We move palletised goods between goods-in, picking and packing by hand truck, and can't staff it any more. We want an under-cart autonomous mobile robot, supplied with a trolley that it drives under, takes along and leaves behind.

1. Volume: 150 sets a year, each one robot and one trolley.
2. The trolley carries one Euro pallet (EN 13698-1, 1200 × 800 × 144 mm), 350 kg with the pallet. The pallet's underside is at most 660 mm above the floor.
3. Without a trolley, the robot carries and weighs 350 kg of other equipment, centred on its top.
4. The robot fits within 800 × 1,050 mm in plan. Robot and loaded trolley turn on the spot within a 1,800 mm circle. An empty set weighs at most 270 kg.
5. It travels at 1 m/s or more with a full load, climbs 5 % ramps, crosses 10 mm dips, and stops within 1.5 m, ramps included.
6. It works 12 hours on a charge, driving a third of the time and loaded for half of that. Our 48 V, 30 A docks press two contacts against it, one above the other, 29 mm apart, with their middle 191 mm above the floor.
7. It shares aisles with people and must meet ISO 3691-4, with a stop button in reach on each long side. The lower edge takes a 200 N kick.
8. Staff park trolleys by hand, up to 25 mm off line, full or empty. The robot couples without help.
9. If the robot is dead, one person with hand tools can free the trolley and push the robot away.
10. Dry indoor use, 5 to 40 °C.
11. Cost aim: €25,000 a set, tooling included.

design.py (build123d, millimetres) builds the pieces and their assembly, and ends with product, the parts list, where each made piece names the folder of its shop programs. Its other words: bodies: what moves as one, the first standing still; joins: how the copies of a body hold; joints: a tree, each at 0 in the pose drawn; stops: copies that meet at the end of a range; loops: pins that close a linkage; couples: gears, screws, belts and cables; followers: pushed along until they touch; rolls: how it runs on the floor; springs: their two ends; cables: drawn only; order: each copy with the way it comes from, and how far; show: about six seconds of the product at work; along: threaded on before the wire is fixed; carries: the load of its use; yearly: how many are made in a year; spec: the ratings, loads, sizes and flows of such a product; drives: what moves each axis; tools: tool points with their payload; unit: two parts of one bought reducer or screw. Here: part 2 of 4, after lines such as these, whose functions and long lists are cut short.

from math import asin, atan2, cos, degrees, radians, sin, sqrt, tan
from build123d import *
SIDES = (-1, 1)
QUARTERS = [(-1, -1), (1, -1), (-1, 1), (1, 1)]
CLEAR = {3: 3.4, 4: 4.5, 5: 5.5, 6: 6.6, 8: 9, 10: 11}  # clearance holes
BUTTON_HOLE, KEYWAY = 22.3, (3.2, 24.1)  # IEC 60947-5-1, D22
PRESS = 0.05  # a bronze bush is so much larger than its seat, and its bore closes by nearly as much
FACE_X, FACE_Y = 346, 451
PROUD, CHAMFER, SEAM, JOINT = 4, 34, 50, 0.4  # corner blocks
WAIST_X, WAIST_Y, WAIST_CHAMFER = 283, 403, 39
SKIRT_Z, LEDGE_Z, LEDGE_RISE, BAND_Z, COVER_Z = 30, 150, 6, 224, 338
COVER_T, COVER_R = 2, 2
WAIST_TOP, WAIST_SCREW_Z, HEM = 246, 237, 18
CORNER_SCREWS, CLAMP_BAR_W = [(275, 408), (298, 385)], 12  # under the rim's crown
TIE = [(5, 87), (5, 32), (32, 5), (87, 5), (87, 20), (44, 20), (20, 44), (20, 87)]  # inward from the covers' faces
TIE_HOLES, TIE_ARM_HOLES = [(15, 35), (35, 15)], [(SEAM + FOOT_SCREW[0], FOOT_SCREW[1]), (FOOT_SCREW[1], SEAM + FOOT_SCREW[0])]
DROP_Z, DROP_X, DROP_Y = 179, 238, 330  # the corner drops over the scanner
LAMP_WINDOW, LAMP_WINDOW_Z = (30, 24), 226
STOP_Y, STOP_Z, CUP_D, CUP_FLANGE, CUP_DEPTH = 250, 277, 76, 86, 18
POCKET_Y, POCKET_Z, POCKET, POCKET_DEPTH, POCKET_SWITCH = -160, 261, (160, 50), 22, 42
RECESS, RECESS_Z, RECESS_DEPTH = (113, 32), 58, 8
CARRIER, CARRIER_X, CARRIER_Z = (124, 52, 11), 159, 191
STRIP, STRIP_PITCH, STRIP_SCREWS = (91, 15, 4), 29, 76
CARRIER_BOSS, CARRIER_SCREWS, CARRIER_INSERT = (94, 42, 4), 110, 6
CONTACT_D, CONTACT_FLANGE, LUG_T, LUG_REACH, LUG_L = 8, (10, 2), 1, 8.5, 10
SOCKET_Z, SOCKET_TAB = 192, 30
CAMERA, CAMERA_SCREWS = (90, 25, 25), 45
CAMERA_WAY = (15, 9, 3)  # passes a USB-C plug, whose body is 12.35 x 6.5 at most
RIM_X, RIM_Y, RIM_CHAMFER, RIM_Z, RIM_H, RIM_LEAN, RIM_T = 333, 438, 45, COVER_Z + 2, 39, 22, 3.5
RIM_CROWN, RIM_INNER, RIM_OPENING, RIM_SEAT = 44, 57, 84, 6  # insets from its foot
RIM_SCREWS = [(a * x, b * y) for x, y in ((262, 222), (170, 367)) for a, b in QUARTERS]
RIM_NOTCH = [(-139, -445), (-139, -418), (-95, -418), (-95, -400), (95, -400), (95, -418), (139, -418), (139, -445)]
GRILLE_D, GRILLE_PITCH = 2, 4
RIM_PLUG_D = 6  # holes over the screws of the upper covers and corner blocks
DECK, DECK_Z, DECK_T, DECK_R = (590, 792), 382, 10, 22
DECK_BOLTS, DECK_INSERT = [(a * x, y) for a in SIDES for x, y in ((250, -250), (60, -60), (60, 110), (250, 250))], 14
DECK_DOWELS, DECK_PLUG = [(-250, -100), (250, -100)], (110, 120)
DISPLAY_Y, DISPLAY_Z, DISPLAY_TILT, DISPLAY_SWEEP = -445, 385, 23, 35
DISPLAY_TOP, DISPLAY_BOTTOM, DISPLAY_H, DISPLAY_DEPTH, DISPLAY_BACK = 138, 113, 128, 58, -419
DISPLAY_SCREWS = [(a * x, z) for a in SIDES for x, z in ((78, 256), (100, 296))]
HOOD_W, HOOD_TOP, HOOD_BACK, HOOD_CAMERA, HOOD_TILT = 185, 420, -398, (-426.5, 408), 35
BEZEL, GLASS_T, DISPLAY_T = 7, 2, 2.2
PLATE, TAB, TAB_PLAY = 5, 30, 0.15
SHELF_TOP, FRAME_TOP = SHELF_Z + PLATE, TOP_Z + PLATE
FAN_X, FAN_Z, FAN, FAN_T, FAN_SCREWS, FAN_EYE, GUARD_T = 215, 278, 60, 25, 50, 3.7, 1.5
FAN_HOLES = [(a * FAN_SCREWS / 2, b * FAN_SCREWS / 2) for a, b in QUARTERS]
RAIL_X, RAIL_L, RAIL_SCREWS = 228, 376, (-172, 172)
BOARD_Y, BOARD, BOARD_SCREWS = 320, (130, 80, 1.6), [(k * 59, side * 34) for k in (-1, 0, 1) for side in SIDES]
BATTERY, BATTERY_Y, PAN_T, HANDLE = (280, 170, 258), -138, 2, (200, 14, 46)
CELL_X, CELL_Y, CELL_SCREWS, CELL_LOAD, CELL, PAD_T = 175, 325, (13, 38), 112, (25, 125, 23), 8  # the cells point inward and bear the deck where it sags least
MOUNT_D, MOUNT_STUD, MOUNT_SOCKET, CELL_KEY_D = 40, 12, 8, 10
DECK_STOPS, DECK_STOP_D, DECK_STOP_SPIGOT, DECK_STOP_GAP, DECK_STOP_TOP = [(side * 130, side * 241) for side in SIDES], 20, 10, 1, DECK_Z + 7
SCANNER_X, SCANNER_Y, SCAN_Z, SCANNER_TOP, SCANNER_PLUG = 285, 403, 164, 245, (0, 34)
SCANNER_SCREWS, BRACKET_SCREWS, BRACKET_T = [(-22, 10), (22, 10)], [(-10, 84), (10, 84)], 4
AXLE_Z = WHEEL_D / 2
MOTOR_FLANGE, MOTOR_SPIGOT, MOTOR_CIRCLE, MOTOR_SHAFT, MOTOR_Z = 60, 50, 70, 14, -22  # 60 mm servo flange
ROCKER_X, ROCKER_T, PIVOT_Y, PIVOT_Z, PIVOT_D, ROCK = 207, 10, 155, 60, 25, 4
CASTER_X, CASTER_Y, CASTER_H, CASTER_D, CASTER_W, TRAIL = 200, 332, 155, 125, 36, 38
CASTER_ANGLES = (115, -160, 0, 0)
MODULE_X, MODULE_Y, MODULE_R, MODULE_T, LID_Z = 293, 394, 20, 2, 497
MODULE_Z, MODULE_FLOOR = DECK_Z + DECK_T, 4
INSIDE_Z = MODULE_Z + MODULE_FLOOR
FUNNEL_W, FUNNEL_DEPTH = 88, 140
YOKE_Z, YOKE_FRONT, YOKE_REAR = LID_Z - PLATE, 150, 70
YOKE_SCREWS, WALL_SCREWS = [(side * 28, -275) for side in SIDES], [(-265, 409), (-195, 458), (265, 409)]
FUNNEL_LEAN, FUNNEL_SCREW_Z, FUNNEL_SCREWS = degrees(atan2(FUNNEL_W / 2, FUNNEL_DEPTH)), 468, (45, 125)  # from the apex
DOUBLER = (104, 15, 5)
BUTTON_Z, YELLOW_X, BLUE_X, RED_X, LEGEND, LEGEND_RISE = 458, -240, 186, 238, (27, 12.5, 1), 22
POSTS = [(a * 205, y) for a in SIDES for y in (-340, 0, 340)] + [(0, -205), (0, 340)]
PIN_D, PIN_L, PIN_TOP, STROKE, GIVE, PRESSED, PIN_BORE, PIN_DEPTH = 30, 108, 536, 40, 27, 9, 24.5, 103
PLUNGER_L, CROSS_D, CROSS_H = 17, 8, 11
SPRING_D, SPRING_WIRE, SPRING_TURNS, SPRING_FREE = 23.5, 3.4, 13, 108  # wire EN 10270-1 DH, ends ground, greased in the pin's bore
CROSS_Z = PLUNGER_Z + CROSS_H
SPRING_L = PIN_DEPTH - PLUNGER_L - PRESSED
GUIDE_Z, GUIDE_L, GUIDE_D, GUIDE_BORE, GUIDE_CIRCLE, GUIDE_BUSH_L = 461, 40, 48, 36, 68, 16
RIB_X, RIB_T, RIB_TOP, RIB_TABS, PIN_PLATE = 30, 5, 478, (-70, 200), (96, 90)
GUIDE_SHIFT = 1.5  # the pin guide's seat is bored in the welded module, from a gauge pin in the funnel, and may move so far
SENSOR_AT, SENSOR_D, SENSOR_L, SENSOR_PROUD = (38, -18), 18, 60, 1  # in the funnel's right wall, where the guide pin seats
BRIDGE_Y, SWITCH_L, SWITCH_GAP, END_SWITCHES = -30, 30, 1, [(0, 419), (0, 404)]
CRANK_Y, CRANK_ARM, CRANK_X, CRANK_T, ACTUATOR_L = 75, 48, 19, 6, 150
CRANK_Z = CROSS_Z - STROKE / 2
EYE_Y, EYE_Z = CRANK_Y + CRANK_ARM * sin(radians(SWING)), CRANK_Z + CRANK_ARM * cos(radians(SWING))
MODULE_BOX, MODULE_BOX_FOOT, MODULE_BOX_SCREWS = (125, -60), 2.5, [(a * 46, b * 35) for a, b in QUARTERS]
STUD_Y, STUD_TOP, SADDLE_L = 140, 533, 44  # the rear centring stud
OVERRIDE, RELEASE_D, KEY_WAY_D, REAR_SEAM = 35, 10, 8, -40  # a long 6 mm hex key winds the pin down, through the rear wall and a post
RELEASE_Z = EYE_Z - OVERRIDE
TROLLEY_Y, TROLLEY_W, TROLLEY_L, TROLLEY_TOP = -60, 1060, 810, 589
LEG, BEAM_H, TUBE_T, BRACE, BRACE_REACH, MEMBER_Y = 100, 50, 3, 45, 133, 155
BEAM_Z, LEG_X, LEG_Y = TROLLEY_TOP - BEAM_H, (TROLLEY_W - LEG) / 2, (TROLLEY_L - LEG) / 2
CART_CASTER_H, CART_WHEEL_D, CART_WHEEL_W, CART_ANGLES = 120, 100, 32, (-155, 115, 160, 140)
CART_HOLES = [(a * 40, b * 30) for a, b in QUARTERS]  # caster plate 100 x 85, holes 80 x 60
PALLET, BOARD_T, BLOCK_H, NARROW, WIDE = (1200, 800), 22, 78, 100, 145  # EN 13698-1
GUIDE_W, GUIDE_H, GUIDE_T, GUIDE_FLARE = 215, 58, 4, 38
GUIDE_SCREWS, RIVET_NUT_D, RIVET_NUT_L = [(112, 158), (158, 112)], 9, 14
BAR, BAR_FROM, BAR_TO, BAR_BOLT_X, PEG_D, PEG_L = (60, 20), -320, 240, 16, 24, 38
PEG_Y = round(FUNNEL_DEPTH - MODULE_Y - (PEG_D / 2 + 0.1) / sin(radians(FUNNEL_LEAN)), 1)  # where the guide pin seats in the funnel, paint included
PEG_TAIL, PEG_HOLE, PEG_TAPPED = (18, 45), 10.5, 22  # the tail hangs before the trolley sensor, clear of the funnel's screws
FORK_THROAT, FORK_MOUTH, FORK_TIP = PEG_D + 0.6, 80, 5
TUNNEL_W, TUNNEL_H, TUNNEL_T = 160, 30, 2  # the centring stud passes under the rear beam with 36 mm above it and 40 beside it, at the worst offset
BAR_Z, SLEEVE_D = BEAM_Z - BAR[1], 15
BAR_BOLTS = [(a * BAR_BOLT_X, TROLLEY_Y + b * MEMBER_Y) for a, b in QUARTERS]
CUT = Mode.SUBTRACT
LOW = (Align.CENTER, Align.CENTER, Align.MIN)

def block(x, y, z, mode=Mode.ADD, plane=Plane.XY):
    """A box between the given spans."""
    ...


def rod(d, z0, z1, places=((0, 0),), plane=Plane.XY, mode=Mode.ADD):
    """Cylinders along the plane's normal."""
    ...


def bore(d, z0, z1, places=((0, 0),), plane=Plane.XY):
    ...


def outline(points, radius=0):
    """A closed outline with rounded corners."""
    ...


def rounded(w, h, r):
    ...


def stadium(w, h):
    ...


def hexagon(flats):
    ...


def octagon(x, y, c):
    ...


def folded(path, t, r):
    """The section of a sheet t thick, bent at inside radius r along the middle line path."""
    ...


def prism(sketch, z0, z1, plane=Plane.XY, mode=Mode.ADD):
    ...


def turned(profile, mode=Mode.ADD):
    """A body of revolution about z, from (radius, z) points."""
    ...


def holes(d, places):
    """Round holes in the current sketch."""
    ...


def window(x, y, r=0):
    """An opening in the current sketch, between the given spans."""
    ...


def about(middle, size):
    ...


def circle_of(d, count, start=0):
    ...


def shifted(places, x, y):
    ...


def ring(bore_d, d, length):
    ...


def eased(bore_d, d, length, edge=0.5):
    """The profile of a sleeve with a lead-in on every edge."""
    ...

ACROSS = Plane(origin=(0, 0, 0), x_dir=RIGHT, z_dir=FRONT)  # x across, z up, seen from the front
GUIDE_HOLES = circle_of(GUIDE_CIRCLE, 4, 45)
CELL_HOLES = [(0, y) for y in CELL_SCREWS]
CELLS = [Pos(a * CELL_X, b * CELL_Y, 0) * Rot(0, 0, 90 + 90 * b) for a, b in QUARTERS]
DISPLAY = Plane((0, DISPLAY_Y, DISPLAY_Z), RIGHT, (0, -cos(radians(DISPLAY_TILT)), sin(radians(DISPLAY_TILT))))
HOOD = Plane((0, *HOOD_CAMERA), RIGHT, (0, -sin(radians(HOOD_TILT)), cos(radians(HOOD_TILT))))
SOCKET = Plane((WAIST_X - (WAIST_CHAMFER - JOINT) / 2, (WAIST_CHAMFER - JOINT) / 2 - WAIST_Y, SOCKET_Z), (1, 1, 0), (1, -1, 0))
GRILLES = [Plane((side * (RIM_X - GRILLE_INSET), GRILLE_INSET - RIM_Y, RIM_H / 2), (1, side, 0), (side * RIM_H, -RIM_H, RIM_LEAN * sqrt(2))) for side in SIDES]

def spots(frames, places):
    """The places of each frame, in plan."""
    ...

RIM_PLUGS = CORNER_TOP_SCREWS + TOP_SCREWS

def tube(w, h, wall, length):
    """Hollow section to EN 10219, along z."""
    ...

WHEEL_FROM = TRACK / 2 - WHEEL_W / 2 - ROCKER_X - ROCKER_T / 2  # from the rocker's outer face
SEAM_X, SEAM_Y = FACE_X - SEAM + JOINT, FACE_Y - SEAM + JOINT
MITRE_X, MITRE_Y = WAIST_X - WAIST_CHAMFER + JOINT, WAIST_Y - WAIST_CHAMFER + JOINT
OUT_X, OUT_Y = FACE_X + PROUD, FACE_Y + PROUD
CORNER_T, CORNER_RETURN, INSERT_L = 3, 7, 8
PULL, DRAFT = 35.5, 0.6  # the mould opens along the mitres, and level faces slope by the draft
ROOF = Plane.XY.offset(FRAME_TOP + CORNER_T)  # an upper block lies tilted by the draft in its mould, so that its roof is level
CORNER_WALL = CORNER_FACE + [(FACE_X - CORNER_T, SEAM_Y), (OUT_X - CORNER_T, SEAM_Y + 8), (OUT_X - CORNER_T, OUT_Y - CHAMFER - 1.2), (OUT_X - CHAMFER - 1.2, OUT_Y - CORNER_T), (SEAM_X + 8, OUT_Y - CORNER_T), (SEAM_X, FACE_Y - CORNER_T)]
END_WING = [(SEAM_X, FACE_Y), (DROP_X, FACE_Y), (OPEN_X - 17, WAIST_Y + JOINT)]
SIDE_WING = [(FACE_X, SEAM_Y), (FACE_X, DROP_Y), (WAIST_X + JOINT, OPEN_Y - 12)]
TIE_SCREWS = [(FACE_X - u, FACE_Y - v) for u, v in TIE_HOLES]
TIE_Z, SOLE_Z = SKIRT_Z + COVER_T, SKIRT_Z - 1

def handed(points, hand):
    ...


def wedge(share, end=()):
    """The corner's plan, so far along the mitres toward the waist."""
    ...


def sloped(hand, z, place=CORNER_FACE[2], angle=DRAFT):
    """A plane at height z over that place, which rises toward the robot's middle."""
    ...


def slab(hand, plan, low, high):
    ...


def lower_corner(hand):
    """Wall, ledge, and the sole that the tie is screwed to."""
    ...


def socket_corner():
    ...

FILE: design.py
def upper_wall(hand, bottom):
    """Its roof lies flat on the top frame; it is slotted, and slides out from under the clamp bar when two screws are eased through the rim."""
    with BuildPart() as part:
        add(slab(hand, CORNER_WALL, Plane.XY.offset(bottom), ROOF))
        add(slab(hand, wedge(0.82), ROOF.offset(-CORNER_T), ROOF))
        for place in handed(CORNER_SCREWS, hand):
            slot = Pos(*place) * Rot(0, 0, 90 + hand * (90 - PULL)) * outline([(-2.4, -2.3), (16, -2.7), (16, 2.7), (-2.4, 2.3)])
            prism(slot, -CORNER_T, 0, ROOF, CUT)
    return part.part


def make_upper_corner():
    with BuildPart() as part:
        add(upper_wall(1, BAND_Z))
        add(slab(1, wedge(1, [(WAIST_X + 1, MITRE_Y), (MITRE_X, WAIST_Y + 1)]), Plane.XY.offset(BAND_Z), sloped(1, BAND_Z + 3.5, angle=-2 * DRAFT)))
    return part.part


def make_upper_scanner_corner():
    """Its wings drop over the scanner and run back to the waist."""
    (tip_x, front_y), (side_x, tip_y), inner_x, inner_y = END_WING[2], SIDE_WING[2], FACE_X - CORNER_T, FACE_Y - CORNER_T
    bottom, wing_top, filler_top = Plane.XY.offset(DROP_Z), sloped(-1, BAND_Z - JOINT - 0.8, END_WING[1], -2 * DRAFT), sloped(-1, BAND_Z + 5 - JOINT, angle=-2 * DRAFT)
    lamp = Plane((CHAMFER / 2 - OUT_X, CHAMFER / 2 - OUT_Y, LAMP_WINDOW_Z), (sin(radians(PULL)), -cos(radians(PULL)), 0), (-cos(radians(PULL)), -sin(radians(PULL)), tan(radians(DRAFT))))
    with BuildPart() as part:
        add(upper_wall(-1, DROP_Z))
        add(slab(-1, END_WING + [(tip_x + 5.3, front_y), (DROP_X + 1, inner_y), (SEAM_X, inner_y)], bottom, wing_top))
        add(slab(-1, SIDE_WING + [(side_x, tip_y + 6), (inner_x, DROP_Y + 1), (inner_x, SEAM_Y)], bottom, wing_top))
        add(slab(-1, [(SEAM_X, FACE_Y), (DROP_X + 1, FACE_Y), (DROP_X + 1, inner_y), (SEAM_X, inner_y)], bottom, filler_top))
        add(slab(-1, [(FACE_X, SEAM_Y), (FACE_X, DROP_Y + 1), (inner_x, DROP_Y + 1), (inner_x, SEAM_Y)], bottom, filler_top))
        loft([lamp.offset(4) * rounded(*LAMP_WINDOW, 2), lamp.offset(-7) * rounded(LAMP_WINDOW[0] + 0.4, LAMP_WINDOW[1] + 0.4, 2.2)], mode=CUT)
    return part.part


def make_lower_scanner_corner():
    with BuildPart() as part:
        add(lower_corner(-1))
        bore(CLEAR[4], SOLE_Z - 1, TIE_Z, handed(TIE_SCREWS, -1))
    return part.part


def make_lower_socket_corner():
    with BuildPart() as part:
        add(socket_corner())
        bore(CLEAR[4], SOLE_Z - 1, TIE_Z, handed(TIE_SCREWS, 1))
        bore(BUTTON_HOLE, -5, 2, plane=SOCKET)
        bore(CLEAR[4], -5, 2, [(0, WAIST_SCREW_Z - SOCKET_Z)], SOCKET)
    return part.part


CLAMP_BAR_PITCH = (Vector(CORNER_SCREWS[1]) - Vector(CORNER_SCREWS[0])).length


def make_clamp_bar():
    with BuildPart() as part:
        with BuildSketch():
            SlotCenterToCenter(CLAMP_BAR_PITCH, CLAMP_BAR_W)
            holes(CLEAR[4], [(side * CLAMP_BAR_PITCH / 2, 0) for side in SIDES])
        extrude(amount=BRACKET_T)
    return part.part


def make_corner_tie():
    """Joins the hems of two lower covers, and carries the corner block between them"""
    with BuildPart() as part:
        with BuildSketch():
            add(outline(TIE, 3))
            holes(4, TIE_HOLES + TIE_ARM_HOLES)
        extrude(amount=BRACKET_T)
    return part.part


# ================================================================ Fittings in the covers: z = 0 is the panel's outer face
def make_stop_cup():
    r, f = CUP_D / 2, CUP_FLANGE / 2
    with BuildPart() as part:
        turned([(BUTTON_HOLE / 2, -CUP_DEPTH), (r - 8, -CUP_DEPTH), (r - 3, -5), (r - 2, 2), (f - 1, 2), (f, 1), (f, 0), (r, 0), (r, -6), (r - 6, -CUP_DEPTH - CORNER_T), (BUTTON_HOLE / 2, -CUP_DEPTH - CORNER_T)])
    return part.part


def make_switch_pocket():
    w, h = POCKET
    with BuildPart() as part:
        prism(rounded(w + 20, h + 14, 6), -COVER_T - 2, -COVER_T)
        prism(rounded(w + 5, h + 5, 5), -POCKET_DEPTH - CORNER_T, -COVER_T)
        prism(rounded(w, h, 3), -POCKET_DEPTH, 0, mode=CUT)
        for side in SIDES:
            bore(BUTTON_HOLE, -POCKET_DEPTH - CORNER_T, 0, [(side * POCKET_SWITCH, 0)])
            block(about(side * POCKET_SWITCH, KEYWAY[0]), (0, KEYWAY[1] - BUTTON_HOLE / 2), (-POCKET_DEPTH - CORNER_T, 0), CUT)
    return part.part


CAMERA_HOLES, CAMERA_CABLE = [(side * CAMERA_SCREWS / 2, 0) for side in SIDES], (35, 0)


def make_camera_pocket():
    w, h = RECESS
    back = -RECESS_DEPTH - CAMERA[2] + 2
    with BuildPart() as part:
        prism(rounded(w + 24, h + 14, 5), -COVER_T - 2, -COVER_T)
        prism(rounded(w + 5, h + 5, 4), -RECESS_DEPTH - CORNER_T, -COVER_T)
        prism(stadium(CAMERA[0] + 6, CAMERA[1] + 6), back - CORNER_T, -RECESS_DEPTH)
        prism(rounded(w, h, 2), -RECESS_DEPTH, 0, mode=CUT)
        prism(stadium(CAMERA[0] + 0.6, CAMERA[1] + 0.6), back, 0, mode=CUT)
        bore(CLEAR[3], back - CORNER_T, back, CAMERA_HOLES)
        prism(Pos(*CAMERA_CABLE) * rounded(*CAMERA_WAY), back - CORNER_T, back, mode=CUT)
    return part.part


STRIP_HOLES = [(a * STRIP_SCREWS / 2, b * STRIP_PITCH / 2) for a, b in QUARTERS]


def make_contact_carrier():
    with BuildPart() as part:
        with BuildSketch():
            RectangleRounded(*CARRIER[:2], 3)
        extrude(amount=CARRIER[2])
        with BuildSketch():  # passes through the wall, and keeps the live screws clear of it
            RectangleRounded(*CARRIER_BOSS[:2], 4)
        extrude(amount=-CARRIER_BOSS[2])
        bore(CONTACT_D, -CARRIER_BOSS[2], CARRIER[2], STRIP_HOLES)
        bore(5, 0, CARRIER_INSERT + 1.5, [(side * CARRIER_SCREWS / 2, 0) for side in SIDES])
    return part.part


def make_contact_sleeve():
    """Strip, sleeve and lug are clamped metal to metal; the carrier only lies between strip and flange"""
    a, b, (d, t), end = CLEAR[4] / 2, CONTACT_D / 2 - 0.05, CONTACT_FLANGE, CARRIER[2] + CARRIER_BOSS[2]
    with BuildPart() as part:
        turned([(a, -t), (d / 2, -t), (d / 2, 0), (b, 0), (b, end - 0.3), (b - 0.3, end), (a, end)])
    return part.part


def make_cable_lug():
    with BuildPart() as part:
        rod(9, 0, LUG_T)
        block((0, LUG_REACH), (-2.5, 2.5), (0, LUG_T))
        rod(5.5, 0, LUG_L, [(LUG_REACH, 0)])
        bore(4.3, 0, LUG_T)
    return part.part


def make_charging_strip():
    with BuildPart() as part:
        with BuildSketch():
            RectangleRounded(*STRIP[:2], 3)
        extrude(amount=STRIP[2])
        with Locations(*[(side * STRIP_SCREWS / 2, 0, STRIP[2]) for side in SIDES]):
            CounterSinkHole(CLEAR[4] / 2, 4.5, counter_sink_angle=90)
    return part.part


# ================================================================ Display, rim and deck
def display_outline(inset, depth=0):
    """The housing's outline, inset, at a depth behind its face: it narrows and sweeps down toward the cover."""
    narrow, sink = depth / DISPLAY_DEPTH, depth * tan(radians(DISPLAY_SWEEP - DISPLAY_TILT))
    top, bottom = DISPLAY_TOP - 1.2 * inset - 4 * narrow, DISPLAY_BOTTOM - 0.8 * inset - 9 * narrow
    with BuildSketch() as sketch:
        add(outline([(-top, -inset - sink), (-bottom, inset - DISPLAY_H - sink), (bottom, inset - DISPLAY_H - sink), (top, -inset - sink)]))
        fillet(sketch.vertices().group_by(Axis.Y)[0], 28 - inset)
        fillet(sketch.vertices().group_by(Axis.Y)[-1], max(10 - inset, 3))
    return DISPLAY.offset(-depth) * sketch.sketch


def display_housing():
    face = lambda v, n=0: tuple(HOOD.from_local_coords((0, v, n)))[1:]
    seat = -CAMERA[2] - CORNER_T
    section = outline([(DISPLAY_Y + 2, DISPLAY_Z - 5), face(-17), face(19), (HOOD_BACK - 2, HOOD_TOP), (HOOD_BACK, HOOD_TOP - 2), face(15.3, seat), face(-12, seat), (DISPLAY_BACK - 6, DISPLAY_Z - 15)])
    with BuildSketch() as hollow:
        add(section)
        offset(amount=-DISPLAY_T, kind=Kind.INTERSECTION)
    with BuildPart() as hood_room:  # open below, beside the camera
        prism(hollow.sketch, 3 - HOOD_W / 2, HOOD_W / 2 - 3, Plane.YZ)
        prism(stadium(CAMERA[0] + 5, CAMERA[1] + 5), seat, 0, HOOD, CUT)
        for side in SIDES:
            block((side * (CAMERA[0] / 2 + 6), side * (HOOD_W / 2 - 6)), (-9, 11), (seat - 1, seat + 5), plane=HOOD)
    with BuildPart() as room:
        loft([display_outline(3, 5), display_outline(3, DISPLAY_DEPTH + 10)], ruled=True)
        for x, z in DISPLAY_SCREWS:  # bosses for the inserts
            block((x * 0.9, x * 1.6), (-FACE_Y - 12, -FACE_Y + 1), about(z, 16), CUT)
    with BuildPart() as hood:
        prism(section, -HOOD_W / 2, HOOD_W / 2, Plane.YZ)
        chamfer([e for e in hood.edges() if abs(e.center().X) > HOOD_W / 2 - 1 and e.center().Z > DISPLAY_Z + 3 and e.length > 10 and e.center().Y < HOOD_BACK - 8 and e.center().Z > face(0, seat)[1] + 4], 2)
    with BuildPart() as part:
        loft([display_outline(0), display_outline(0, DISPLAY_DEPTH)], ruled=True)
        fillet(part.faces().sort_by(Axis(DISPLAY.origin, DISPLAY.z_dir))[-1].edges(), 3)
        add(room.part, mode=CUT)
        block((-150, 150), (DISPLAY_BACK, 0), (0, HOOD_TOP), CUT)
        add(hood.part)
        add(hood_room.part, mode=CUT)
        block((-150, 150), (-FACE_Y, 0), (0, COVER_Z + 0.5), CUT)
        extrude(display_outline(BEZEL), amount=GLASS_T, dir=-DISPLAY.z_dir, mode=CUT)
        extrude(display_outline(BEZEL + 5), amount=11, dir=-DISPLAY.z_dir, mode=CUT)
        prism(stadium(CAMERA[0] + 0.6, CAMERA[1] + 0.6), -CAMERA[2], 1, HOOD, CUT)
        bore(CLEAR[3], seat - 1, 0, CAMERA_HOLES, HOOD)
        prism(Pos(*CAMERA_CABLE) * rounded(*CAMERA_WAY), seat - 1, 0, HOOD, CUT)
        bore(6, FACE_Y, FACE_Y + INSERT_L + 2, DISPLAY_SCREWS, ACROSS)
    return part.part


def make_display_housing():
    """Origin at the middle of the face's top edge, z out of the face."""
    with BuildPart() as part:
        with Locations(DISPLAY.location.inverse()):
            add(display_housing())
    return part.part


def make_display_glass():
    with BuildPart() as part:
        extrude(display_outline(BEZEL + 0.3), amount=GLASS_T, dir=-DISPLAY.z_dir)
    return part.part


def make_display_panel():
    with BuildPart() as part:
        prism(Pos(0, -DISPLAY_H / 2 + 2) * rounded(188, 94, 2), -GLASS_T - 7, -GLASS_T, DISPLAY)
    return part.part


def rim_line(inset, z):
    return Pos(0, 0, z) * outline(octagon(RIM_X - inset, RIM_Y - inset, RIM_CHAMFER - inset * (2 - sqrt(2))))


def rim_form(skin, below=0):
    """The forming tool's shape, with a skin of that thickness on it."""
    lean, dip = RIM_LEAN / RIM_H, (RIM_INNER - RIM_CROWN) / (RIM_H - RIM_SEAT - RIM_T)
    under, inner = RIM_T - skin, 4.5 + skin  # the crown's edges are rounder for the hot sheet
    outside, inside = under * sqrt(1 + lean**2), under * sqrt(1 + dip**2)
    with BuildPart() as part:
        loft([rim_line(outside - below * lean, -below), rim_line(RIM_LEAN + outside - under * lean, RIM_H - under)], ruled=True)
        fillet([e for e in part.edges() if e.center().Z > 1], inner)
        with BuildPart(mode=CUT) as well:
            loft([rim_line(RIM_INNER - inside + under * dip, RIM_SEAT + skin), rim_line(RIM_CROWN - inside - 5 * dip, RIM_H + 5)], ruled=True)
            fillet([e for e in well.edges() if e.center().Z < RIM_H], RIM_T + 3 - skin)
        fillet(part.faces().sort_by(Axis.Z)[-1].inner_wires()[0].edges(), inner)
    return part.part


GRILLE_HOLES = [(0, 0)] + [p for k in (1, 2, 3) for p in circle_of(2 * k * GRILLE_PITCH, 6 * k)]
RIM_HOLE = octagon(RIM_X - RIM_OPENING, RIM_Y - RIM_OPENING, 14)


def make_rim():
    with BuildPart() as part:
        add(rim_form(RIM_T))
        add(rim_form(0, 2), mode=CUT)
        prism(outline(RIM_HOLE, 8), 0, RIM_H, mode=CUT)
        prism(outline(RIM_NOTCH, 5), -1, RIM_H + 1, mode=CUT)
        bore(CLEAR[6], 0, RIM_H, RIM_SCREWS)  # wide, as the plastic grows with heat
        bore(RIM_PLUG_D, RIM_H - RIM_T - 2, RIM_H, RIM_PLUGS)
        for grille in GRILLES:
            bore(GRILLE_D, -RIM_T - 1, 1, GRILLE_HOLES, grille)
    return part.part


def blanking_plug(d, wall):
    r = d / 2
    with BuildPart() as part:
        turned([(0, -wall - 2), (r - 0.5, -wall - 2), (r + 0.5, -wall - 0.2), (r, -wall - 0.2), (r, 0), (r + 1, 0), (r + 0.5, 1), (0, 1)])
    return part.part


def make_deck():
    """It is centred on its stops by setting sleeves, and the cells' screws are tightened last, through it."""
    with BuildPart() as part:
        with BuildSketch():
            RectangleRounded(*DECK, DECK_R)
            holes(DECK_INSERT, DECK_BOLTS)
            holes(8, DECK_DOWELS)
            holes(BUTTON_HOLE, [DECK_PLUG])
            holes(DECK_STOP_D + 2 * DECK_STOP_GAP, DECK_STOPS)
            holes(CELL_KEY_D, spots(CELLS, CELL_HOLES))
        extrude(amount=DECK_T)
        with Locations(*[(x, y, DECK_T) for x, y in spots(CELLS, [(0, CELL_LOAD)])]):
            CounterSinkHole(CLEAR[8] / 2, 9, counter_sink_angle=90)
    return part.part


# ================================================================ Coupling module
APEX_Y = FUNNEL_DEPTH - MODULE_Y
FUNNEL_FACES = [Plane((0, APEX_Y, FUNNEL_SCREW_Z), (side * sin(radians(FUNNEL_LEAN)), -cos(radians(FUNNEL_LEAN)), 0), (-side * cos(radians(FUNNEL_LEAN)), -sin(radians(FUNNEL_LEAN)), 0)) for side in SIDES]
FUNNEL_HOLES = [(u, 0) for u in FUNNEL_SCREWS]
RELIEF = (0, APEX_Y + 9)  # a hole that rounds off the funnel's notch in the plates behind the wall


def module_wall(hand):
    """Half of the housing, from the funnel's apex to the seam in the rear."""
    x, y = MODULE_X - MODULE_T / 2, MODULE_Y - MODULE_T / 2
    lean = radians(FUNNEL_LEAN)
    apex = (MODULE_T / 2 * cos(lean), APEX_Y + MODULE_T / 2 * sin(lean))
    path = [apex, (apex[0] + (apex[1] + y) * tan(lean), -y), (x, -y), (x, y), (hand * REAR_SEAM, y)]
    with BuildPart() as part:
        prism(folded([(hand * u, v) for u, v in path], MODULE_T, [MODULE_T, MODULE_R - MODULE_T, MODULE_R - MODULE_T]), 0, LID_Z - MODULE_Z)
        bore(CLEAR[4], -MODULE_T, 0, FUNNEL_HOLES, Plane(Pos(0, 0, -MODULE_Z) * FUNNEL_FACES[hand > 0].location))
        bore(CLEAR[4], MODULE_Y - MODULE_T, MODULE_Y, [(u, z - MODULE_Z) for u, z in WALL_SCREWS if hand * u > 0], ACROSS)
    return part.part


def make_left_module_wall():
    with BuildPart() as part:
        add(module_wall(-1))
        bore(BUTTON_HOLE, MODULE_Y - MODULE_T, MODULE_Y, [(YELLOW_X, BUTTON_Z - MODULE_Z)], ACROSS)
    return part.part


def make_right_module_wall():
    with BuildPart() as part:
        add(module_wall(1))
        bore(BUTTON_HOLE, MODULE_Y - MODULE_T, MODULE_Y, [(x, BUTTON_Z - MODULE_Z) for x in (BLUE_X, RED_X)], ACROSS)
        bore(SENSOR_D + 1, -MODULE_T, 0, [SENSOR_AT], Plane(Pos(0, 0, -MODULE_Z) * FUNNEL_FACES[1].location))
        bore(RELEASE_D, -MODULE_Y, MODULE_T - MODULE_Y, [(0, RELEASE_Z - MODULE_Z)], ACROSS)
    return part.part


def make_funnel_doubler():
    """Stiffens the funnel's wall under the guide pin"""
    with BuildPart() as part:
        with BuildSketch():
            with Locations((sum(FUNNEL_SCREWS) / 2, 0)):
                RectangleRounded(*DOUBLER[:2], 3)
            holes(4, FUNNEL_HOLES)
        extrude(amount=DOUBLER[2])
    return part.part


def make_sensor_doubler():
    """The right wall's doubler also holds the trolley sensor"""
    with BuildPart() as part:
        add(make_funnel_doubler())
        with BuildSketch():
            with Locations((SENSOR_AT[0] + 2, SENSOR_AT[1] - 2)):
                RectangleRounded(36, 32, 3)
        extrude(amount=DOUBLER[2])
        bore(SENSOR_D, 0, DOUBLER[2], [SENSOR_AT])
    return part.part


def make_tie_mount():
    """The buttons' leads are tied to it"""
    with BuildPart() as part:
        prism(rounded(20, 10, 2), 0, 2)
        block((6, 10), (-4, 4), (2, 7))
        block((6, 10), (-2.5, 2.5), (2, 5), CUT)
        bore(CLEAR[4], 0, 2)
    return part.part


def module_plan(inset):
    slope = FUNNEL_W / 2 / FUNNEL_DEPTH
    x, y, apex = MODULE_X - inset, MODULE_Y - inset, APEX_Y + inset * sqrt(1 + slope**2) / slope
    with BuildSketch() as sketch:
        add(outline([(0, apex), ((apex + y) * slope, -y), (x, -y), (x, y), (-x, y), (-x, -y), (-(apex + y) * slope, -y)]))
        fillet([v for v in sketch.vertices() if abs(v.X) > x - 1], MODULE_R - inset)
        fillet([v for v in sketch.vertices() if 1 < abs(v.X) < FUNNEL_W], 2 * MODULE_T)
        fillet([v for v in sketch.vertices() if abs(v.X) < 1], 0.5)
    return sketch.sketch


def make_module_floor():
    with BuildPart() as part:
        with BuildSketch():
            add(module_plan(MODULE_T + 0.2))
            holes(CLEAR[10], DECK_BOLTS)
            holes(8.2, DECK_DOWELS[:1])
            with Locations(DECK_DOWELS[1]):
                SlotOverall(11, 8.2, mode=CUT)
            holes(10, [RELIEF])
            window((-27, 27), (-22, 22), 5)  # room for pin and crank
            holes(44, [DECK_PLUG])
            holes(3, shifted(MODULE_BOX_SCREWS, *MODULE_BOX))
            for side in SIDES:
                window((side * 80, side * 215), (-326, -120), 20)  # the deck's screws are reached through these four
                window((side * 80, side * 215), (170, 326), 20)
            window((-215, -80), (40, 140), 20)
            for side in SIDES:
                for y in RIB_TABS:
                    window(about(side * (RIB_X + RIB_T / 2), RIB_T + 2 * TAB_PLAY), about(y, TAB + 2 * TAB_PLAY))
        extrude(amount=MODULE_FLOOR)
    return part.part


def make_module_lid():
    with BuildPart() as part:
        with BuildSketch():
            add(module_plan(0))
            holes(CLEAR[6], POSTS + YOKE_SCREWS)
            holes(PEG_D + 2, [(0, STUD_Y)])
            holes(GUIDE_D + 1 + 2 * GUIDE_SHIFT, [(0, 0)])
        extrude(amount=MODULE_T)
    return part.part


POST, POST_L = 16, LID_Z - INSIDE_Z


def make_lid_post():
    with BuildPart() as part:
        Box(POST, POST, POST_L, align=LOW)
        with Locations((0, 0, POST_L)):
            Hole(3, 16)
    return part.part


def make_key_post():
    """With the hole in the rear wall, it aims the key at the actuator's manual override"""
    with BuildPart() as part:
        add(make_lid_post())
        bore(KEY_WAY_D, -POST, POST, [(0, RELEASE_Z - INSIDE_Z)], ACROSS)
    return part.part


def make_funnel_yoke():
    """Backs the thin walls where the trolley's guide pin bears on them"""
    rear = POSTS[-2][1] - POST / 2
    with BuildPart() as part:
        with BuildSketch():
            add(module_plan(MODULE_T + 0.2))
            add(outline([(-YOKE_FRONT / 2, -MODULE_Y), (YOKE_FRONT / 2, -MODULE_Y), (YOKE_REAR / 2, rear), (-YOKE_REAR / 2, rear)]), mode=Mode.INTERSECT)
            holes(10, [RELIEF])
            holes(6, YOKE_SCREWS)
        extrude(amount=PLATE)
    return part.part


def make_rib():
    """Its tabs stand in the floor, and the pin plate stops against its shoulder"""
    rear, horn, shoulder = EYE_Y + ACTUATOR_L, about(STUD_Y, SADDLE_L), -PIN_PLATE[1] / 2 - TAB_PLAY
    with BuildPart() as part:
        with BuildSketch() as sketch:
            add(outline([(-100, INSIDE_Z), (rear + 25, INSIDE_Z), (rear + 25, EYE_Z + 15), (rear - 20, EYE_Z + 15), (rear - 45, CRANK_Z + 22), (horn[1] + 4, CRANK_Z + 22), (horn[1], YOKE_Z), (horn[0], YOKE_Z), (horn[0] - 4, CRANK_Z + 22), (55, CRANK_Z + 22), (45, RIB_TOP), (shoulder, RIB_TOP), (shoulder, RIB_TOP + 4), (-100, RIB_TOP + 4)]))
            fillet([v for v in sketch.vertices() if v.X > 50 and INSIDE_Z + 1 < v.Y < YOKE_Z - 1], 8)
            with Locations(*[(y, INSIDE_Z) for y in RIB_TABS]):
                Rectangle(TAB, 2 * MODULE_FLOOR - 1)
            holes(12, [(CRANK_Y, CRANK_Z)])
            holes(14, [(0, CROSS_Z)])  # the cross pin is pressed in through here
            holes(8, [(rear, EYE_Z)])
            window((-88, -44), (408, 460), 12)
        extrude(amount=RIB_T)
    return part.part

def make_stud_saddle():
    """Bridges the ribs over the actuator"""
    with BuildPart() as part:
        with BuildSketch():
            RectangleRounded(2 * (RIB_X + RIB_T + 7), SADDLE_L, 3)
            holes(PEG_D + 0.2, [(0, 0)])
        extrude(amount=PLATE)
    return part.part


def make_centring_stud():
    """Runs into the fork of the trolley's bar as the guide pin runs into the funnel; the two bring the socket over the pin"""
    r, top = PEG_D / 2, STUD_TOP - YOKE_Z
    with BuildPart() as part:
        turned([(0, 0), (r - 1, 0), (r, 1), (r, top - 2), (r - 2, top), (0, top)])
    return part.part


def make_switch_bridge():
    """Its two switches look at the pin itself: the lower sees it down, and the upper loses it once it has risen past the underside of the bar"""
    with BuildPart() as part:
        with BuildSketch():
            add(outline([(-RIB_X, INSIDE_Z), (RIB_X, INSIDE_Z), (RIB_X, END_SWITCHES[0][1] + 12), (-RIB_X, END_SWITCHES[0][1] + 12)]))
            holes(8, END_SWITCHES)
        extrude(amount=RIB_T)
    return part.part


def pin_plate(seat):
    with BuildPart() as part:
        with BuildSketch():
            RectangleRounded(*PIN_PLATE, 6)
            holes(seat, [(0, 0)])
        extrude(amount=PAD_T)
    return part.part


def make_pin_plate():
    """Its seat and screw holes are cut in the welded module, at their true distance from a gauge pin in the funnel"""
    with BuildPart() as part:
        add(pin_plate(GUIDE_D))
        bore(6, 0, PAD_T, GUIDE_HOLES)
    return part.part


GUIDE_SEAT, GUIDE_FLANGE, WIPER = RIB_TOP + PAD_T - GUIDE_Z, 6, (40, 5)


def make_pin_guide():
    a, b, w, top = GUIDE_BORE / 2, GUIDE_D / 2 - 0.025, WIPER[0] / 2, GUIDE_SEAT + GUIDE_FLANGE
    with BuildPart() as part:
        turned([(16, 0), (b - 1, 0), (b, 1), (b, GUIDE_SEAT), (42, GUIDE_SEAT), (42, top), (b, top), (b, GUIDE_L - 1), (b - 1, GUIDE_L), (w + 0.5, GUIDE_L), (w, GUIDE_L - 0.5), (w, GUIDE_L - WIPER[1]), (a + 0.5, GUIDE_L - WIPER[1]), (a, GUIDE_L - WIPER[1] - 0.5), (a, 2), (16, 2)])
        bore(CLEAR[6], GUIDE_SEAT, top, GUIDE_HOLES)
    return part.part


def make_guide_bush():
    with BuildPart() as part:
        turned(eased(PIN_D + PRESS, GUIDE_BORE + PRESS, GUIDE_BUSH_L))
    return part.part


PIN_R, PIN_TAPER = PIN_D / 2 - 0.03, (4, 5)
PIN_SLOT = (CROSS_D + 0.5, CROSS_H + 0.25, CROSS_H + GIVE - 0.25)  # width, and its ends' centres


def make_coupling_pin():
    """The spring lies inside; the slots let the plunger go on when the pin bottoms in its socket, or misses it"""
    a = PIN_BORE / 2
    with BuildPart() as part:
        turned([(a, 0), (PIN_R - 1, 0), (PIN_R, 1), (PIN_R, PIN_L - PIN_TAPER[1]), (PIN_R - PIN_TAPER[0], PIN_L), (0, PIN_L), (0, PIN_DEPTH), (a, PIN_DEPTH)])
        with BuildSketch(Plane.YZ):
            SlotCenterPoint((0, sum(PIN_SLOT[1:]) / 2), (0, PIN_SLOT[2]), PIN_SLOT[0])
        extrude(amount=PIN_D, both=True, mode=CUT)
    return part.part


def make_wiper():
    """Its lip is 0.4 under the pin"""
    r, lip = WIPER[0] / 2, PIN_R - 0.2
    with BuildPart() as part:
        turned([(lip + 1, 0), (r, 0), (r, WIPER[1]), (lip, WIPER[1]), (lip, WIPER[1] - 1), (lip + 1, WIPER[1] - 2.5)])
    return part.part


def make_plunger():
    with BuildPart() as part:
        rod(PIN_BORE - 0.3, 0, PLUNGER_L)
        rod(SPRING_D - 2 * SPRING_WIRE - 0.3, PLUNGER_L, PLUNGER_L + 6)
        chamfer([e for e in part.edges().filter_by(GeomType.CIRCLE) if e.radius > SPRING_D / 2 or e.center().Z > PLUNGER_L + 1], 0.5)
        bore(CROSS_D, -PIN_D, PIN_D, [(0, CROSS_H)], Plane.YZ)
    return part.part


def make_pin_spring():
    with BuildPart() as part:
        add(ring(SPRING_D - 2 * SPRING_WIRE, SPRING_D, SPRING_L))
    return part.part


def make_crank_plate():
    with BuildPart() as part:
        with BuildSketch():
            Circle(18)
            SlotCenterPoint((-CRANK_Y / 2 - 2.5, 0), (0, 0), 22)
            SlotCenterPoint((0, CRANK_ARM / 2), (0, 0), 22)
            add(outline([(0, 0), (0, 40), (-40, 0)]))
            holes(20.2, [(0, 0)])
            holes(8, [(0, CRANK_ARM)])
            SlotCenterPoint((-CRANK_Y - 1.5, 0), (GUIDE_SHIFT - CRANK_Y, 0), CROSS_D + 0.4, mode=CUT)
        extrude(amount=CRANK_T)
    return part.part


CRANK_HALF = RIB_X - 0.5


def make_crank_hub():
    half = [(13, CRANK_X), (10, CRANK_X), (10, CRANK_HALF - 0.5), (9.5, CRANK_HALF), (7.4, CRANK_HALF), (7, CRANK_HALF - 0.4)]
    with BuildPart() as part:
        turned(half + [(r, -z) for r, z in half[::-1]])
    return part.part


def make_actuator():
    """Rear eye at the origin, the ram runs along z."""
    with BuildPart() as part:
        prism(Pos(0, 6) * Rot(0, 0, 90) * stadium(30, 18), -10, 10, Plane.YZ)
        prism(Pos(0, -20) * rounded(42, 72, 14), 12, 42)
        rod(28, 42, 132)
        rod(38, 42, 122, [(0, -OVERRIDE)])
        prism(Pos(0, -OVERRIDE) * hexagon(6), 12, 20, mode=CUT)  # manual override
        bore(8.1, -10, 10, plane=Plane.YZ)
        bore(16.1, 44, 132)
    return part.part


def make_actuator_ram():
    with BuildPart() as part:
        rod(16, 44, ACTUATOR_L)
        rod(20, -9, 9, [(0, ACTUATOR_L)], Plane.YZ)
        bore(8.1, -9, 9, [(0, ACTUATOR_L)], Plane.YZ)
    return part.part


# ================================================================ Trolley: tubes lie along z
GUIDE_HOLES_ALONG = [(PALLET[0] / 2 - u - LEG_X, PALLET[1] / 2 - v) for u, v in GUIDE_SCREWS]
SIDE_BEAM_L, MEMBER_L, LEG_Z = TROLLEY_L - 2 * LEG, TROLLEY_W - 2 * LEG, CART_CASTER_H + PAD_T


def make_cross_beam():
    with BuildPart() as part:
        add(tube(LEG, BEAM_H, TUBE_T, TROLLEY_W))
    return part.part


def make_rear_beam():
    """One half; it ends at the tunnel"""
    with BuildPart() as part:
        add(tube(LEG, BEAM_H, TUBE_T, (TROLLEY_W - TUNNEL_W) / 2 - PLATE))
    return part.part


def make_tunnel_wall():
    """Closes a half of the rear beam"""
    with BuildPart() as part:
        with BuildSketch():
            RectangleRounded(LEG, BEAM_H, TUNNEL_T * 2)
            holes(6, [(0, TUNNEL_H / 2)])  # vent
        extrude(amount=PLATE)
    return part.part


def make_tunnel_roof():
    """Joins the halves of the rear beam, flush with their top"""
    with BuildPart() as part:
        add(tube(LEG, BEAM_H - TUNNEL_H, TUNNEL_T, TUNNEL_W))
    return part.part


def make_side_beam():
    with BuildPart() as part:
        add(tube(LEG, BEAM_H, TUBE_T, SIDE_BEAM_L))
        with Locations(*[ACROSS.location * Pos(x, SIDE_BEAM_L / 2 + side * y, -BEAM_H / 2) * Rot(180, 0, 0) for x, y in GUIDE_HOLES_ALONG for side in SIDES]):
            CounterSinkHole(RIVET_NUT_D / 2, RIVET_NUT_D / 2 + 0.5, TUBE_T, counter_sink_angle=90)
    return part.part


def make_rivet_nut():
    """As set, with its bulge under the tube's wall"""
    r = RIVET_NUT_D / 2
    with BuildPart() as part:
        turned([(3, -RIVET_NUT_L), (r, -RIVET_NUT_L), (r, -TUBE_T - 1.5), (r + 1.3, -TUBE_T - 1.5), (r + 1.3, -TUBE_T), (r, -TUBE_T), (r, -0.5), (r + 0.5, 0), (3.5, 0), (3.5, -5), (3, -5)])
    return part.part


def make_cross_member():
    with BuildPart() as part:
        add(tube(BEAM_H, BEAM_H, TUBE_T, MEMBER_L))
        bore(SLEEVE_D + 0.2, -BEAM_H, BEAM_H, [(0, MEMBER_L / 2 + side * BAR_BOLT_X) for side in SIDES], ACROSS)
    return part.part


def make_bolt_sleeve():
    """Keeps the bolt from crushing the cross member"""
    with BuildPart() as part:
        rod(SLEEVE_D, 0, BEAM_H)
        bore(CLEAR[8], 0, BEAM_H)
    return part.part


def make_leg():
    with BuildPart() as part:
        add(tube(LEG, LEG, TUBE_T, BEAM_Z - LEG_Z))
    return part.part


BRACE_L = BRACE_REACH * sqrt(2)


def make_knee_brace():
    with BuildPart() as part:
        add(tube(BRACE, BRACE, 2, BRACE_L))
        prism(outline([(-BRACE / 2, 0), (BRACE / 2, BRACE), (BRACE / 2, BRACE_L - BRACE), (-BRACE / 2, BRACE_L)]), -BRACE, BRACE, ACROSS, Mode.INTERSECT)
    return part.part


def make_foot_plate():
    with BuildPart() as part:
        with BuildSketch():
            RectangleRounded(LEG, LEG, 2 * TUBE_T)
            holes(8, CART_HOLES)
            holes(12, [(0, 0)])  # vent
        extrude(amount=PAD_T)
    return part.part


def make_tube_cap():
    with BuildPart() as part:
        prism(rounded(LEG, BEAM_H, 2 * TUBE_T), 0, 6)
        chamfer(part.faces().sort_by(Axis.Z)[-1].edges(), 1.5)
        prism(rounded(LEG - 2 * TUBE_T, BEAM_H - 2 * TUBE_T, TUBE_T), -15, 0)
        prism(rounded(LEG - 12, BEAM_H - 12, 2), -15, 0, mode=CUT)
    return part.part


def make_pallet_guide():
    """The pallet's corner stands at the origin."""
    rise = GUIDE_H - GUIDE_T / 2
    flare = folded([(5, GUIDE_T / 2), (-5, GUIDE_T / 2), (-5 - rise * tan(radians(GUIDE_FLARE)), GUIDE_H)], GUIDE_T, GUIDE_T)
    with BuildPart() as part:
        with BuildSketch():
            add(outline([(0, 0), (GUIDE_W, 0), (GUIDE_W, 100), (100, GUIDE_W), (0, GUIDE_W)]))
            holes(CLEAR[6], GUIDE_SCREWS)
        extrude(amount=GUIDE_T)
        prism(flare, 0, GUIDE_W, Plane.YZ)
        prism(flare, -GUIDE_W, 0, ACROSS)
        fillet([e for e in part.edges() if e.center().Z > GUIDE_H - 1 and e.length < GUIDE_T + 1], 6)
    return part.part


SOCKET_D, SOCKET_DEPTH, SOCKET_LEAD = PIN_D + 5, PIN_TOP - BAR_Z, 2.5  # the play lets any trolley couple to any robot; funnel and stud hold it sideways


def coupling_bar():
    """The fork at its rear end takes the centring stud"""
    half = [(BAR[0] / 2, BAR_FROM), (BAR[0] / 2, STUD_Y), (FORK_MOUTH / 2 + FORK_TIP, BAR_TO - 10), (FORK_MOUTH / 2 + FORK_TIP, BAR_TO), (FORK_MOUTH / 2, BAR_TO), (FORK_THROAT / 2, STUD_Y + 10), (FORK_THROAT / 2, STUD_Y - PEG_D)]
    with BuildPart() as part:
        prism(outline(half + [(-x, y) for x, y in half[::-1]], 2), 0, BAR[1])
        bore(CLEAR[8], 0, BAR[1], BAR_BOLTS)
        bore(PEG_HOLE, 0, BAR[1], [(0, PEG_Y)])
    return part.part


def make_coupling_bar():
    with BuildPart() as part:
        add(coupling_bar())
        turned([(0, 0), (SOCKET_D / 2 + SOCKET_LEAD, 0), (SOCKET_D / 2, SOCKET_LEAD), (SOCKET_D / 2, SOCKET_DEPTH), (0, SOCKET_DEPTH)], CUT)
    return part.part


def make_guide_pin():
    """Its top face, under the bar, is at z = 0."""
    r, t, end = PEG_D / 2, PEG_TAIL[0] / 2, -PEG_L - PEG_TAIL[1]
    with BuildPart() as part:
        turned([(0, end), (t - 1, end), (t, end + 1), (t, -PEG_L - 3), (r, -PEG_L), (r, 0), (0, 0)])
        Hole(5, PEG_TAPPED)
    return part.part


def timber(length, width, height):
    with BuildPart() as part:
        Box(length, width, height, align=LOW)
        chamfer(part.edges(), 1.5)
    return part.part


# ================================================================ Bought electrics
def make_battery():
    with BuildPart() as part:
        Box(*BATTERY, align=LOW)
        chamfer(part.edges(), 4)
        block((40, 100), (35, 71), (BATTERY[2], BATTERY[2] + 16))  # keyed power plug
        block((-100, -75), (43, 63), (BATTERY[2], BATTERY[2] + 12))  # plug of its management
        length, grip, height = HANDLE  # the handle stands over its centre of gravity
        prism(Pos(0, BATTERY[2]) * (rounded(length, 2 * height, 20) - rounded(length - 2 * grip, 2 * (height - grip), 8)), -grip / 2, grip / 2, ACROSS)
    return part.part


def make_rail():
    half = [(12.5, 1), (12.5, 7.5), (17.5, 7.5), (17.5, 6.5), (13.5, 6.5), (13.5, 0)]  # TS 35 x 7.5, EN 60715
    with BuildPart() as part:
        prism(outline(half + [(-x, z) for x, z in half[::-1]]), -RAIL_L / 2, RAIL_L / 2, ACROSS)
        bore(CLEAR[5], 0, 1, [(0, y) for y in RAIL_SCREWS])
    return part.part


SHOULDER_X, SHOULDER_Z = 37, 61  # the terminals of a unit on the rail


RAIL_WIDTHS = {"Socket fuse": 18, "Charge contactor": 45, "Charge fuse": 27, "Charge diodes": 36, "Main fuse": 36, "Control fuse": 18, "Drive contactor": 45, "Converter 12 V": 55, "Return terminal": 20,
               "Safety controller": 120, "Weighing amplifier": 80, "Router": 50, "Safety relay": 22.5, "Release battery": 40, "End stop": 8}
RAIL_ROWS = {  # side: its units from front to rear
    -1: ["End stop", "Release battery", "Safety controller", "Weighing amplifier", "Router", "Safety relay", "Safety relay", "End stop"],
    1: ["End stop", "Socket fuse", "Charge contactor", "Charge fuse", "Charge diodes", "Main fuse", "Control fuse", "Drive contactor", "Drive contactor", "Converter 12 V", "Return terminal", "End stop"],
}
RAIL_END = 180
RAIL_CLIP = [(17.5, 7.5), (17.5, 6.5), (16.9, 6.5), (17.9, 4)]


def rail_places(name):
    """Side and place of each such unit; a row is closed up toward the rear of its rail."""
    pitches = {side: [RAIL_WIDTHS[unit] + 0.5 for unit in row] for side, row in RAIL_ROWS.items()}
    return [(side, RAIL_END - sum(p[k:]) + p[k] / 2) for side, p in pitches.items() for k, unit in enumerate(RAIL_ROWS[side]) if unit == name]


def rail_unit(name, height=81):
    width, half = RAIL_WIDTHS[name], RAIL_CLIP + [(45, 4), (45, SHOULDER_Z), (27, SHOULDER_Z), (25, height)]
    with BuildPart() as part:
        prism(outline(half + [(-x, z) for x, z in half[::-1]]), -width / 2, width / 2, ACROSS)
        for k in range(-1, 2):  # vents
            block((-18, 18), about(k * width / 4, 2), (height - 1.5, height), CUT)
    return part.part


def make_end_stop():
    half = RAIL_CLIP + [(25, 4), (25, 30), (18, 40)]
    with BuildPart() as part:
        prism(outline(half + [(-x, z) for x, z in half[::-1]]), *about(0, RAIL_WIDTHS["End stop"]), ACROSS)
    return part.part


def make_antenna():
    with BuildPart() as part:
        turned([(0, -PLATE - 1), (3, -PLATE - 1), (3, 0), (6, 0), (6, 4), (4, 6), (4, 27), (3, 28), (0, 28)])
    return part.part


def flanged_unit(size, places, screw, fins=0, foot=3):
    """A closed case on a foot plate."""
    w, h = (2 * max(abs(p[k]) for p in places) + 3 * screw for k in (0, 1))
    with BuildPart() as part:
        prism(rounded(max(w, size[0]), max(h, size[1]), 3), 0, foot)
        prism(rounded(*size[:2], 3), foot, size[2])
        bore(CLEAR[screw], 0, foot, places)
        for k in range(fins):
            block(about((k - (fins - 1) / 2) * size[0] / (fins + 1), 6), about(0, size[1]), (size[2] - 8, size[2]), CUT)
    return part.part


def make_fan():
    with BuildPart() as part:
        prism(rounded(FAN, FAN, 4), 0, FAN_T)
        bore(FAN - 4, 0, FAN_T)
        bore(FAN_EYE, 0, FAN_T, FAN_HOLES)
        rod(24, 2, FAN_T - 2)
        with Locations((0, 0, FAN_T / 2)), PolarLocations(19.5, 7):
            Box(19, 1.5, 16, rotation=(40, 0, 0))
    return part.part


def make_fan_guard():
    with BuildPart() as part:
        with BuildSketch():
            for r in range(FAN // 2 - 2, 0, -7):
                Circle(r)
                Circle(r - 1.5, mode=CUT)
            for angle in (45, -45):
                Rectangle(FAN_SCREWS * sqrt(2), 1.5, rotation=angle)
            with Locations(*FAN_HOLES):
                Circle(4)
            holes(FAN_EYE, FAN_HOLES)
        extrude(amount=GUARD_T)
    return part.part


def make_distribution_board():
    with BuildPart() as part:
        with BuildSketch():
            Rectangle(*BOARD[:2])
            holes(3.2, BOARD_SCREWS)
        extrude(amount=BOARD[2])
    return part.part


MOUNT_H = DECK_Z - FRAME_TOP - PAD_T - CELL[2]


def make_load_cell():
    w, length, h = CELL
    with BuildPart() as part:
        block(about(0, w), (0, length), (0, h))
        block(about(0, w), (55, length), (0, 0.6), CUT)  # it lands on its pad under overload
        for side in SIDES:
            bore(16, side * 3, side * w, [(75, h / 2)], Plane.YZ)
        bore(CLEAR[8], 0, h, CELL_HOLES)
        bore(8, 0, h, [(0, CELL_LOAD)])
    return part.part


def make_load_mount():
    with BuildPart() as part:
        rod(MOUNT_D, 0, MOUNT_H)
        rod(8, -MOUNT_STUD, 0)
        bore(8, MOUNT_H - MOUNT_SOCKET, MOUNT_H)
    return part.part


def make_scanner():
    """Upside down, its status lamps toward -y."""
    with BuildPart() as part:
        rod(80, SCAN_Z + 26, SCANNER_TOP)
        block((-40, 40), (0, 48), (SCAN_Z + 26, SCANNER_TOP))
        block((-17, 17), (-46, 0), about(LAMP_WINDOW_Z, 28))
        bore(5, SCANNER_TOP - 10, SCANNER_TOP, SCANNER_SCREWS)
    return part.part


def make_scanner_hood():
    with BuildPart() as part:
        turned([(0, SCAN_Z - 7), (41, SCAN_Z - 7), (41, SCAN_Z - 5), (39, SCAN_Z - 5), (31, SCAN_Z + 15), (31, SCAN_Z + 26), (0, SCAN_Z + 26)])
    return part.part


def make_camera():
    with BuildPart() as part:
        prism(stadium(*CAMERA[:2]), -CAMERA[2], 0)
        prism(stadium(CAMERA[0] - 5, CAMERA[1] - 5), -2, 0, mode=CUT)
        bore(3, -CAMERA[2], 4 - CAMERA[2], CAMERA_HOLES)
        prism(Pos(*CAMERA_CABLE) * stadium(8.4, 2.6), -CAMERA[2], 6.2 - CAMERA[2], mode=CUT)  # USB-C socket
    return part.part


def make_camera_glass():
    with BuildPart() as part:
        prism(stadium(CAMERA[0] - 5, CAMERA[1] - 5), -2, 0)
        bore(9, -0.8, 0, [(-33, 0), (-11, 0), (18, 0), (33, 0)])
    return part.part


def panel_device(head, depth=36, keyed=False):
    """A device for a 22.3 hole: its head's profile outside, M22 x 1.5 and its contact block behind."""
    with BuildPart() as part:
        turned([(0, -depth), (10, -depth), (10, -16), (11, -16), (11, 0), *head])
        if keyed:
            block(about(0, KEYWAY[0] - 0.4), (10, 12.6), (-2.5, 0))
    return part.part


STOP_HEAD = [(15, 0), (15, 8), (13, 9), (13, 13), (17.5, 15), (17.5, 22), (15, 25), (9, 27), (0, 27)]
BUTTON_HEAD = [(14.5, 0), (14.5, 7), (13, 9), (12, 9), (12, 10.5), (0, 11)]
SOCKET_HEAD = [(15, 0), (15, 3), (11, 4), (10, 4), (10, 0.5), (7, 0.5), (7, 3), (4, 3), (4, -6), (0, -6)]
KEY_REACH = 718 - FACE_X + CUP_DEPTH - STOP_HEAD[-1][1] - FACE_X + POCKET_DEPTH


def make_main_switch():
    with BuildPart() as part:
        add(panel_device([(19, 0), (19, 8), (0, 8)], keyed=True))
        prism(Rot(0, 0, 90) * stadium(36, 12), 8, 22)
    return part.part


def make_key_switch():
    with BuildPart() as part:
        add(panel_device([(14.5, 0), (14.5, 8), (9, 12), (0, 12)], keyed=True))
        block((-1, 1), (-4, 4), (12, 20))
        rod(22, -1, 1, [(0, KEY_REACH - 11)], Plane.YZ)
        bore(6, -1, 1, [(0, KEY_REACH - 7)], Plane.YZ)
        with Locations((0, -11.5, KEY_REACH - 9)):  # the spare key hangs on its ring
            Torus(10, 0.9)
        rod(18, -1, 1, [(-27, KEY_REACH - 7)], Plane.YZ)
        block((-1, 1), (-62, -34), about(KEY_REACH - 7, 7))
    return part.part


def make_panel_nut():
    with BuildPart() as part:
        prism(outline(octagon(13.5, 13.5, 7.9)), 0, 4)
        bore(22, 0, 4)
    return part.part


def make_speaker():
    with BuildPart() as part:
        turned([(0, -2), (12.5, -0.5), (13.5, 0), (16, 0), (16, -3), (9, -5), (9, -8), (0, -8)])
    return part.part


def bar_of(size):
    with BuildPart() as part:
        Box(*size, align=LOW)
    return part.part


def barrel(d, length):
    with BuildPart() as part:
        rod(d, 0, length)
        chamfer(part.edges().filter_by(GeomType.CIRCLE), d / 10)
    return part.part


# ================================================================ Standard parts
CAP = {3: (5.5, 2.5), 4: (7, 3), 5: (8.5, 4), 6: (10, 5), 8: (13, 6), 10: (16, 8)}
DOME = {3: (5.7, 1.65, 2), 4: (7.6, 2.2, 2.5), 5: (9.5, 2.75, 3), 6: (10.5, 3.3, 4)}
FLATS = {3: 5.5, 4: 7, 5: 8, 6: 10, 8: 13, 10: 16, SENSOR_D: 24}


def screw(name):
    kind, size = name.split(" M")
    d, length = map(int, size.split("x"))
    shank = [(0, -length), (0.4 * d, -length), (d / 2, 0.1 * d - length)]
    with BuildPart() as part:
        if kind == "ISO4762":
            r = CAP[d][0] / 2
            turned(shank + [(d / 2, 0), (r, 0), (r, 0.9 * d), (0.9 * r, d), (0, d)])
            prism(hexagon(CAP[d][1]), 0.45 * d, d, mode=CUT)
        elif kind == "ISO7380":
            r, h = DOME[d][0] / 2, DOME[d][1]
            turned(shank + [(d / 2, 0), (r, 0), (r, 0.15 * h), (0.9 * r, 0.4 * h), (0.42 * r, h), (0, h)])
            prism(hexagon(DOME[d][2]), 0.3 * h, h, mode=CUT)
        elif kind == "ISO4026":
            turned(shank + [(d / 2, 0), (0, 0)])
            prism(hexagon(d / 2), -0.6 * d, 0, mode=CUT)
        elif kind == "ISO10642":
            turned(shank + [(d / 2, -0.62 * d), (1.12 * d, 0), (0, 0)])
            prism(hexagon(0.625 * d), -0.44 * d, 0, mode=CUT)
        else:
            turned(shank + [(d / 2, 0), (0, 0)])
            prism(hexagon(FLATS[d]), 0, {8: 5.3, 10: 6.4}[d])
    return part.part


def nut(d, height, collar=0):
    with BuildPart() as part:
        prism(hexagon(FLATS[d]), 0, height)
        if collar:
            rod(0.9 * FLATS[d], height, height + collar)
        bore(d, 0, height + collar)
    return part.part


def shoulder_screw(d, length, thread, thread_l):  # ISO 7379
    with BuildPart() as part:
        rod(1.5 * d + (d < 10), 0, 0.7 * d)
        rod(d - 0.03, -length, 0)
        rod(thread, -length - thread_l, -length)
        prism(hexagon(d / 2), 0.3 * d, 0.7 * d, mode=CUT)
    return part.part


def insert(d, length):
    with BuildPart() as part:
        rod(d + 1, -length, 0)
        bore(d, -length, 0)
    return part.part


def standoff(d, height):
    with BuildPart() as part:
        prism(hexagon(FLATS[d]), 0, height)
        rod(d, -6, 0)
        bore(d, height - 7, height)
    return part.part


# ================================================================ Where every copy stands
def facing(point, way):
    return Plane(point, z_dir=way).location


def upright(places, z, frame=Pos()):
    return [frame * Pos(x, y, z) for x, y in places]


def hanging(places, z, frame=Pos()):
    return [frame * Pos(x, y, z) * Rot(180, 0, 0) for x, y in places]


def on_face(frame, x, z, out=0):
    """A fitting on a cover: z points outward, y up."""
    return frame * ACROSS.location * Pos(x, z, out)


def lengthwise(x, y=0, z=0):
    return Pos(x, y, z) * Plane.YZ.location


def behind(device, thickness):
    return device * Pos(0, 0, -thickness) * Rot(180, 0, 0)


def outward(side, x, y, z):
    return Plane((side * x, y, z), (0, side, 0), (side, 0, 0)).location


HALF_TURNS = [Rot(0, 0, 0), Rot(0, 0, 180)]
GEARS = [outward(side, ROCKER_X + ROCKER_T / 2, 0, AXLE_Z) for side in SIDES]
WHEELS, MOTORS = [g * Pos(0, 0, WHEEL_FROM) for g in GEARS], [g * Pos(0, 0, MOTOR_Z) for g in GEARS]
CASTERS = [Pos(a * CASTER_X, b * CASTER_Y, 0) for a, b in QUARTERS]
FORKS = [at * Rot(0, 0, angle) for at, angle in zip(CASTERS, CASTER_ANGLES)]
CASTER_AXLES = [at * lengthwise(0, TRAIL, CASTER_D / 2) for at in FORKS]
LEGS = [Pos(a * LEG_X, TROLLEY_Y + b * LEG_Y, 0) for a, b in QUARTERS]
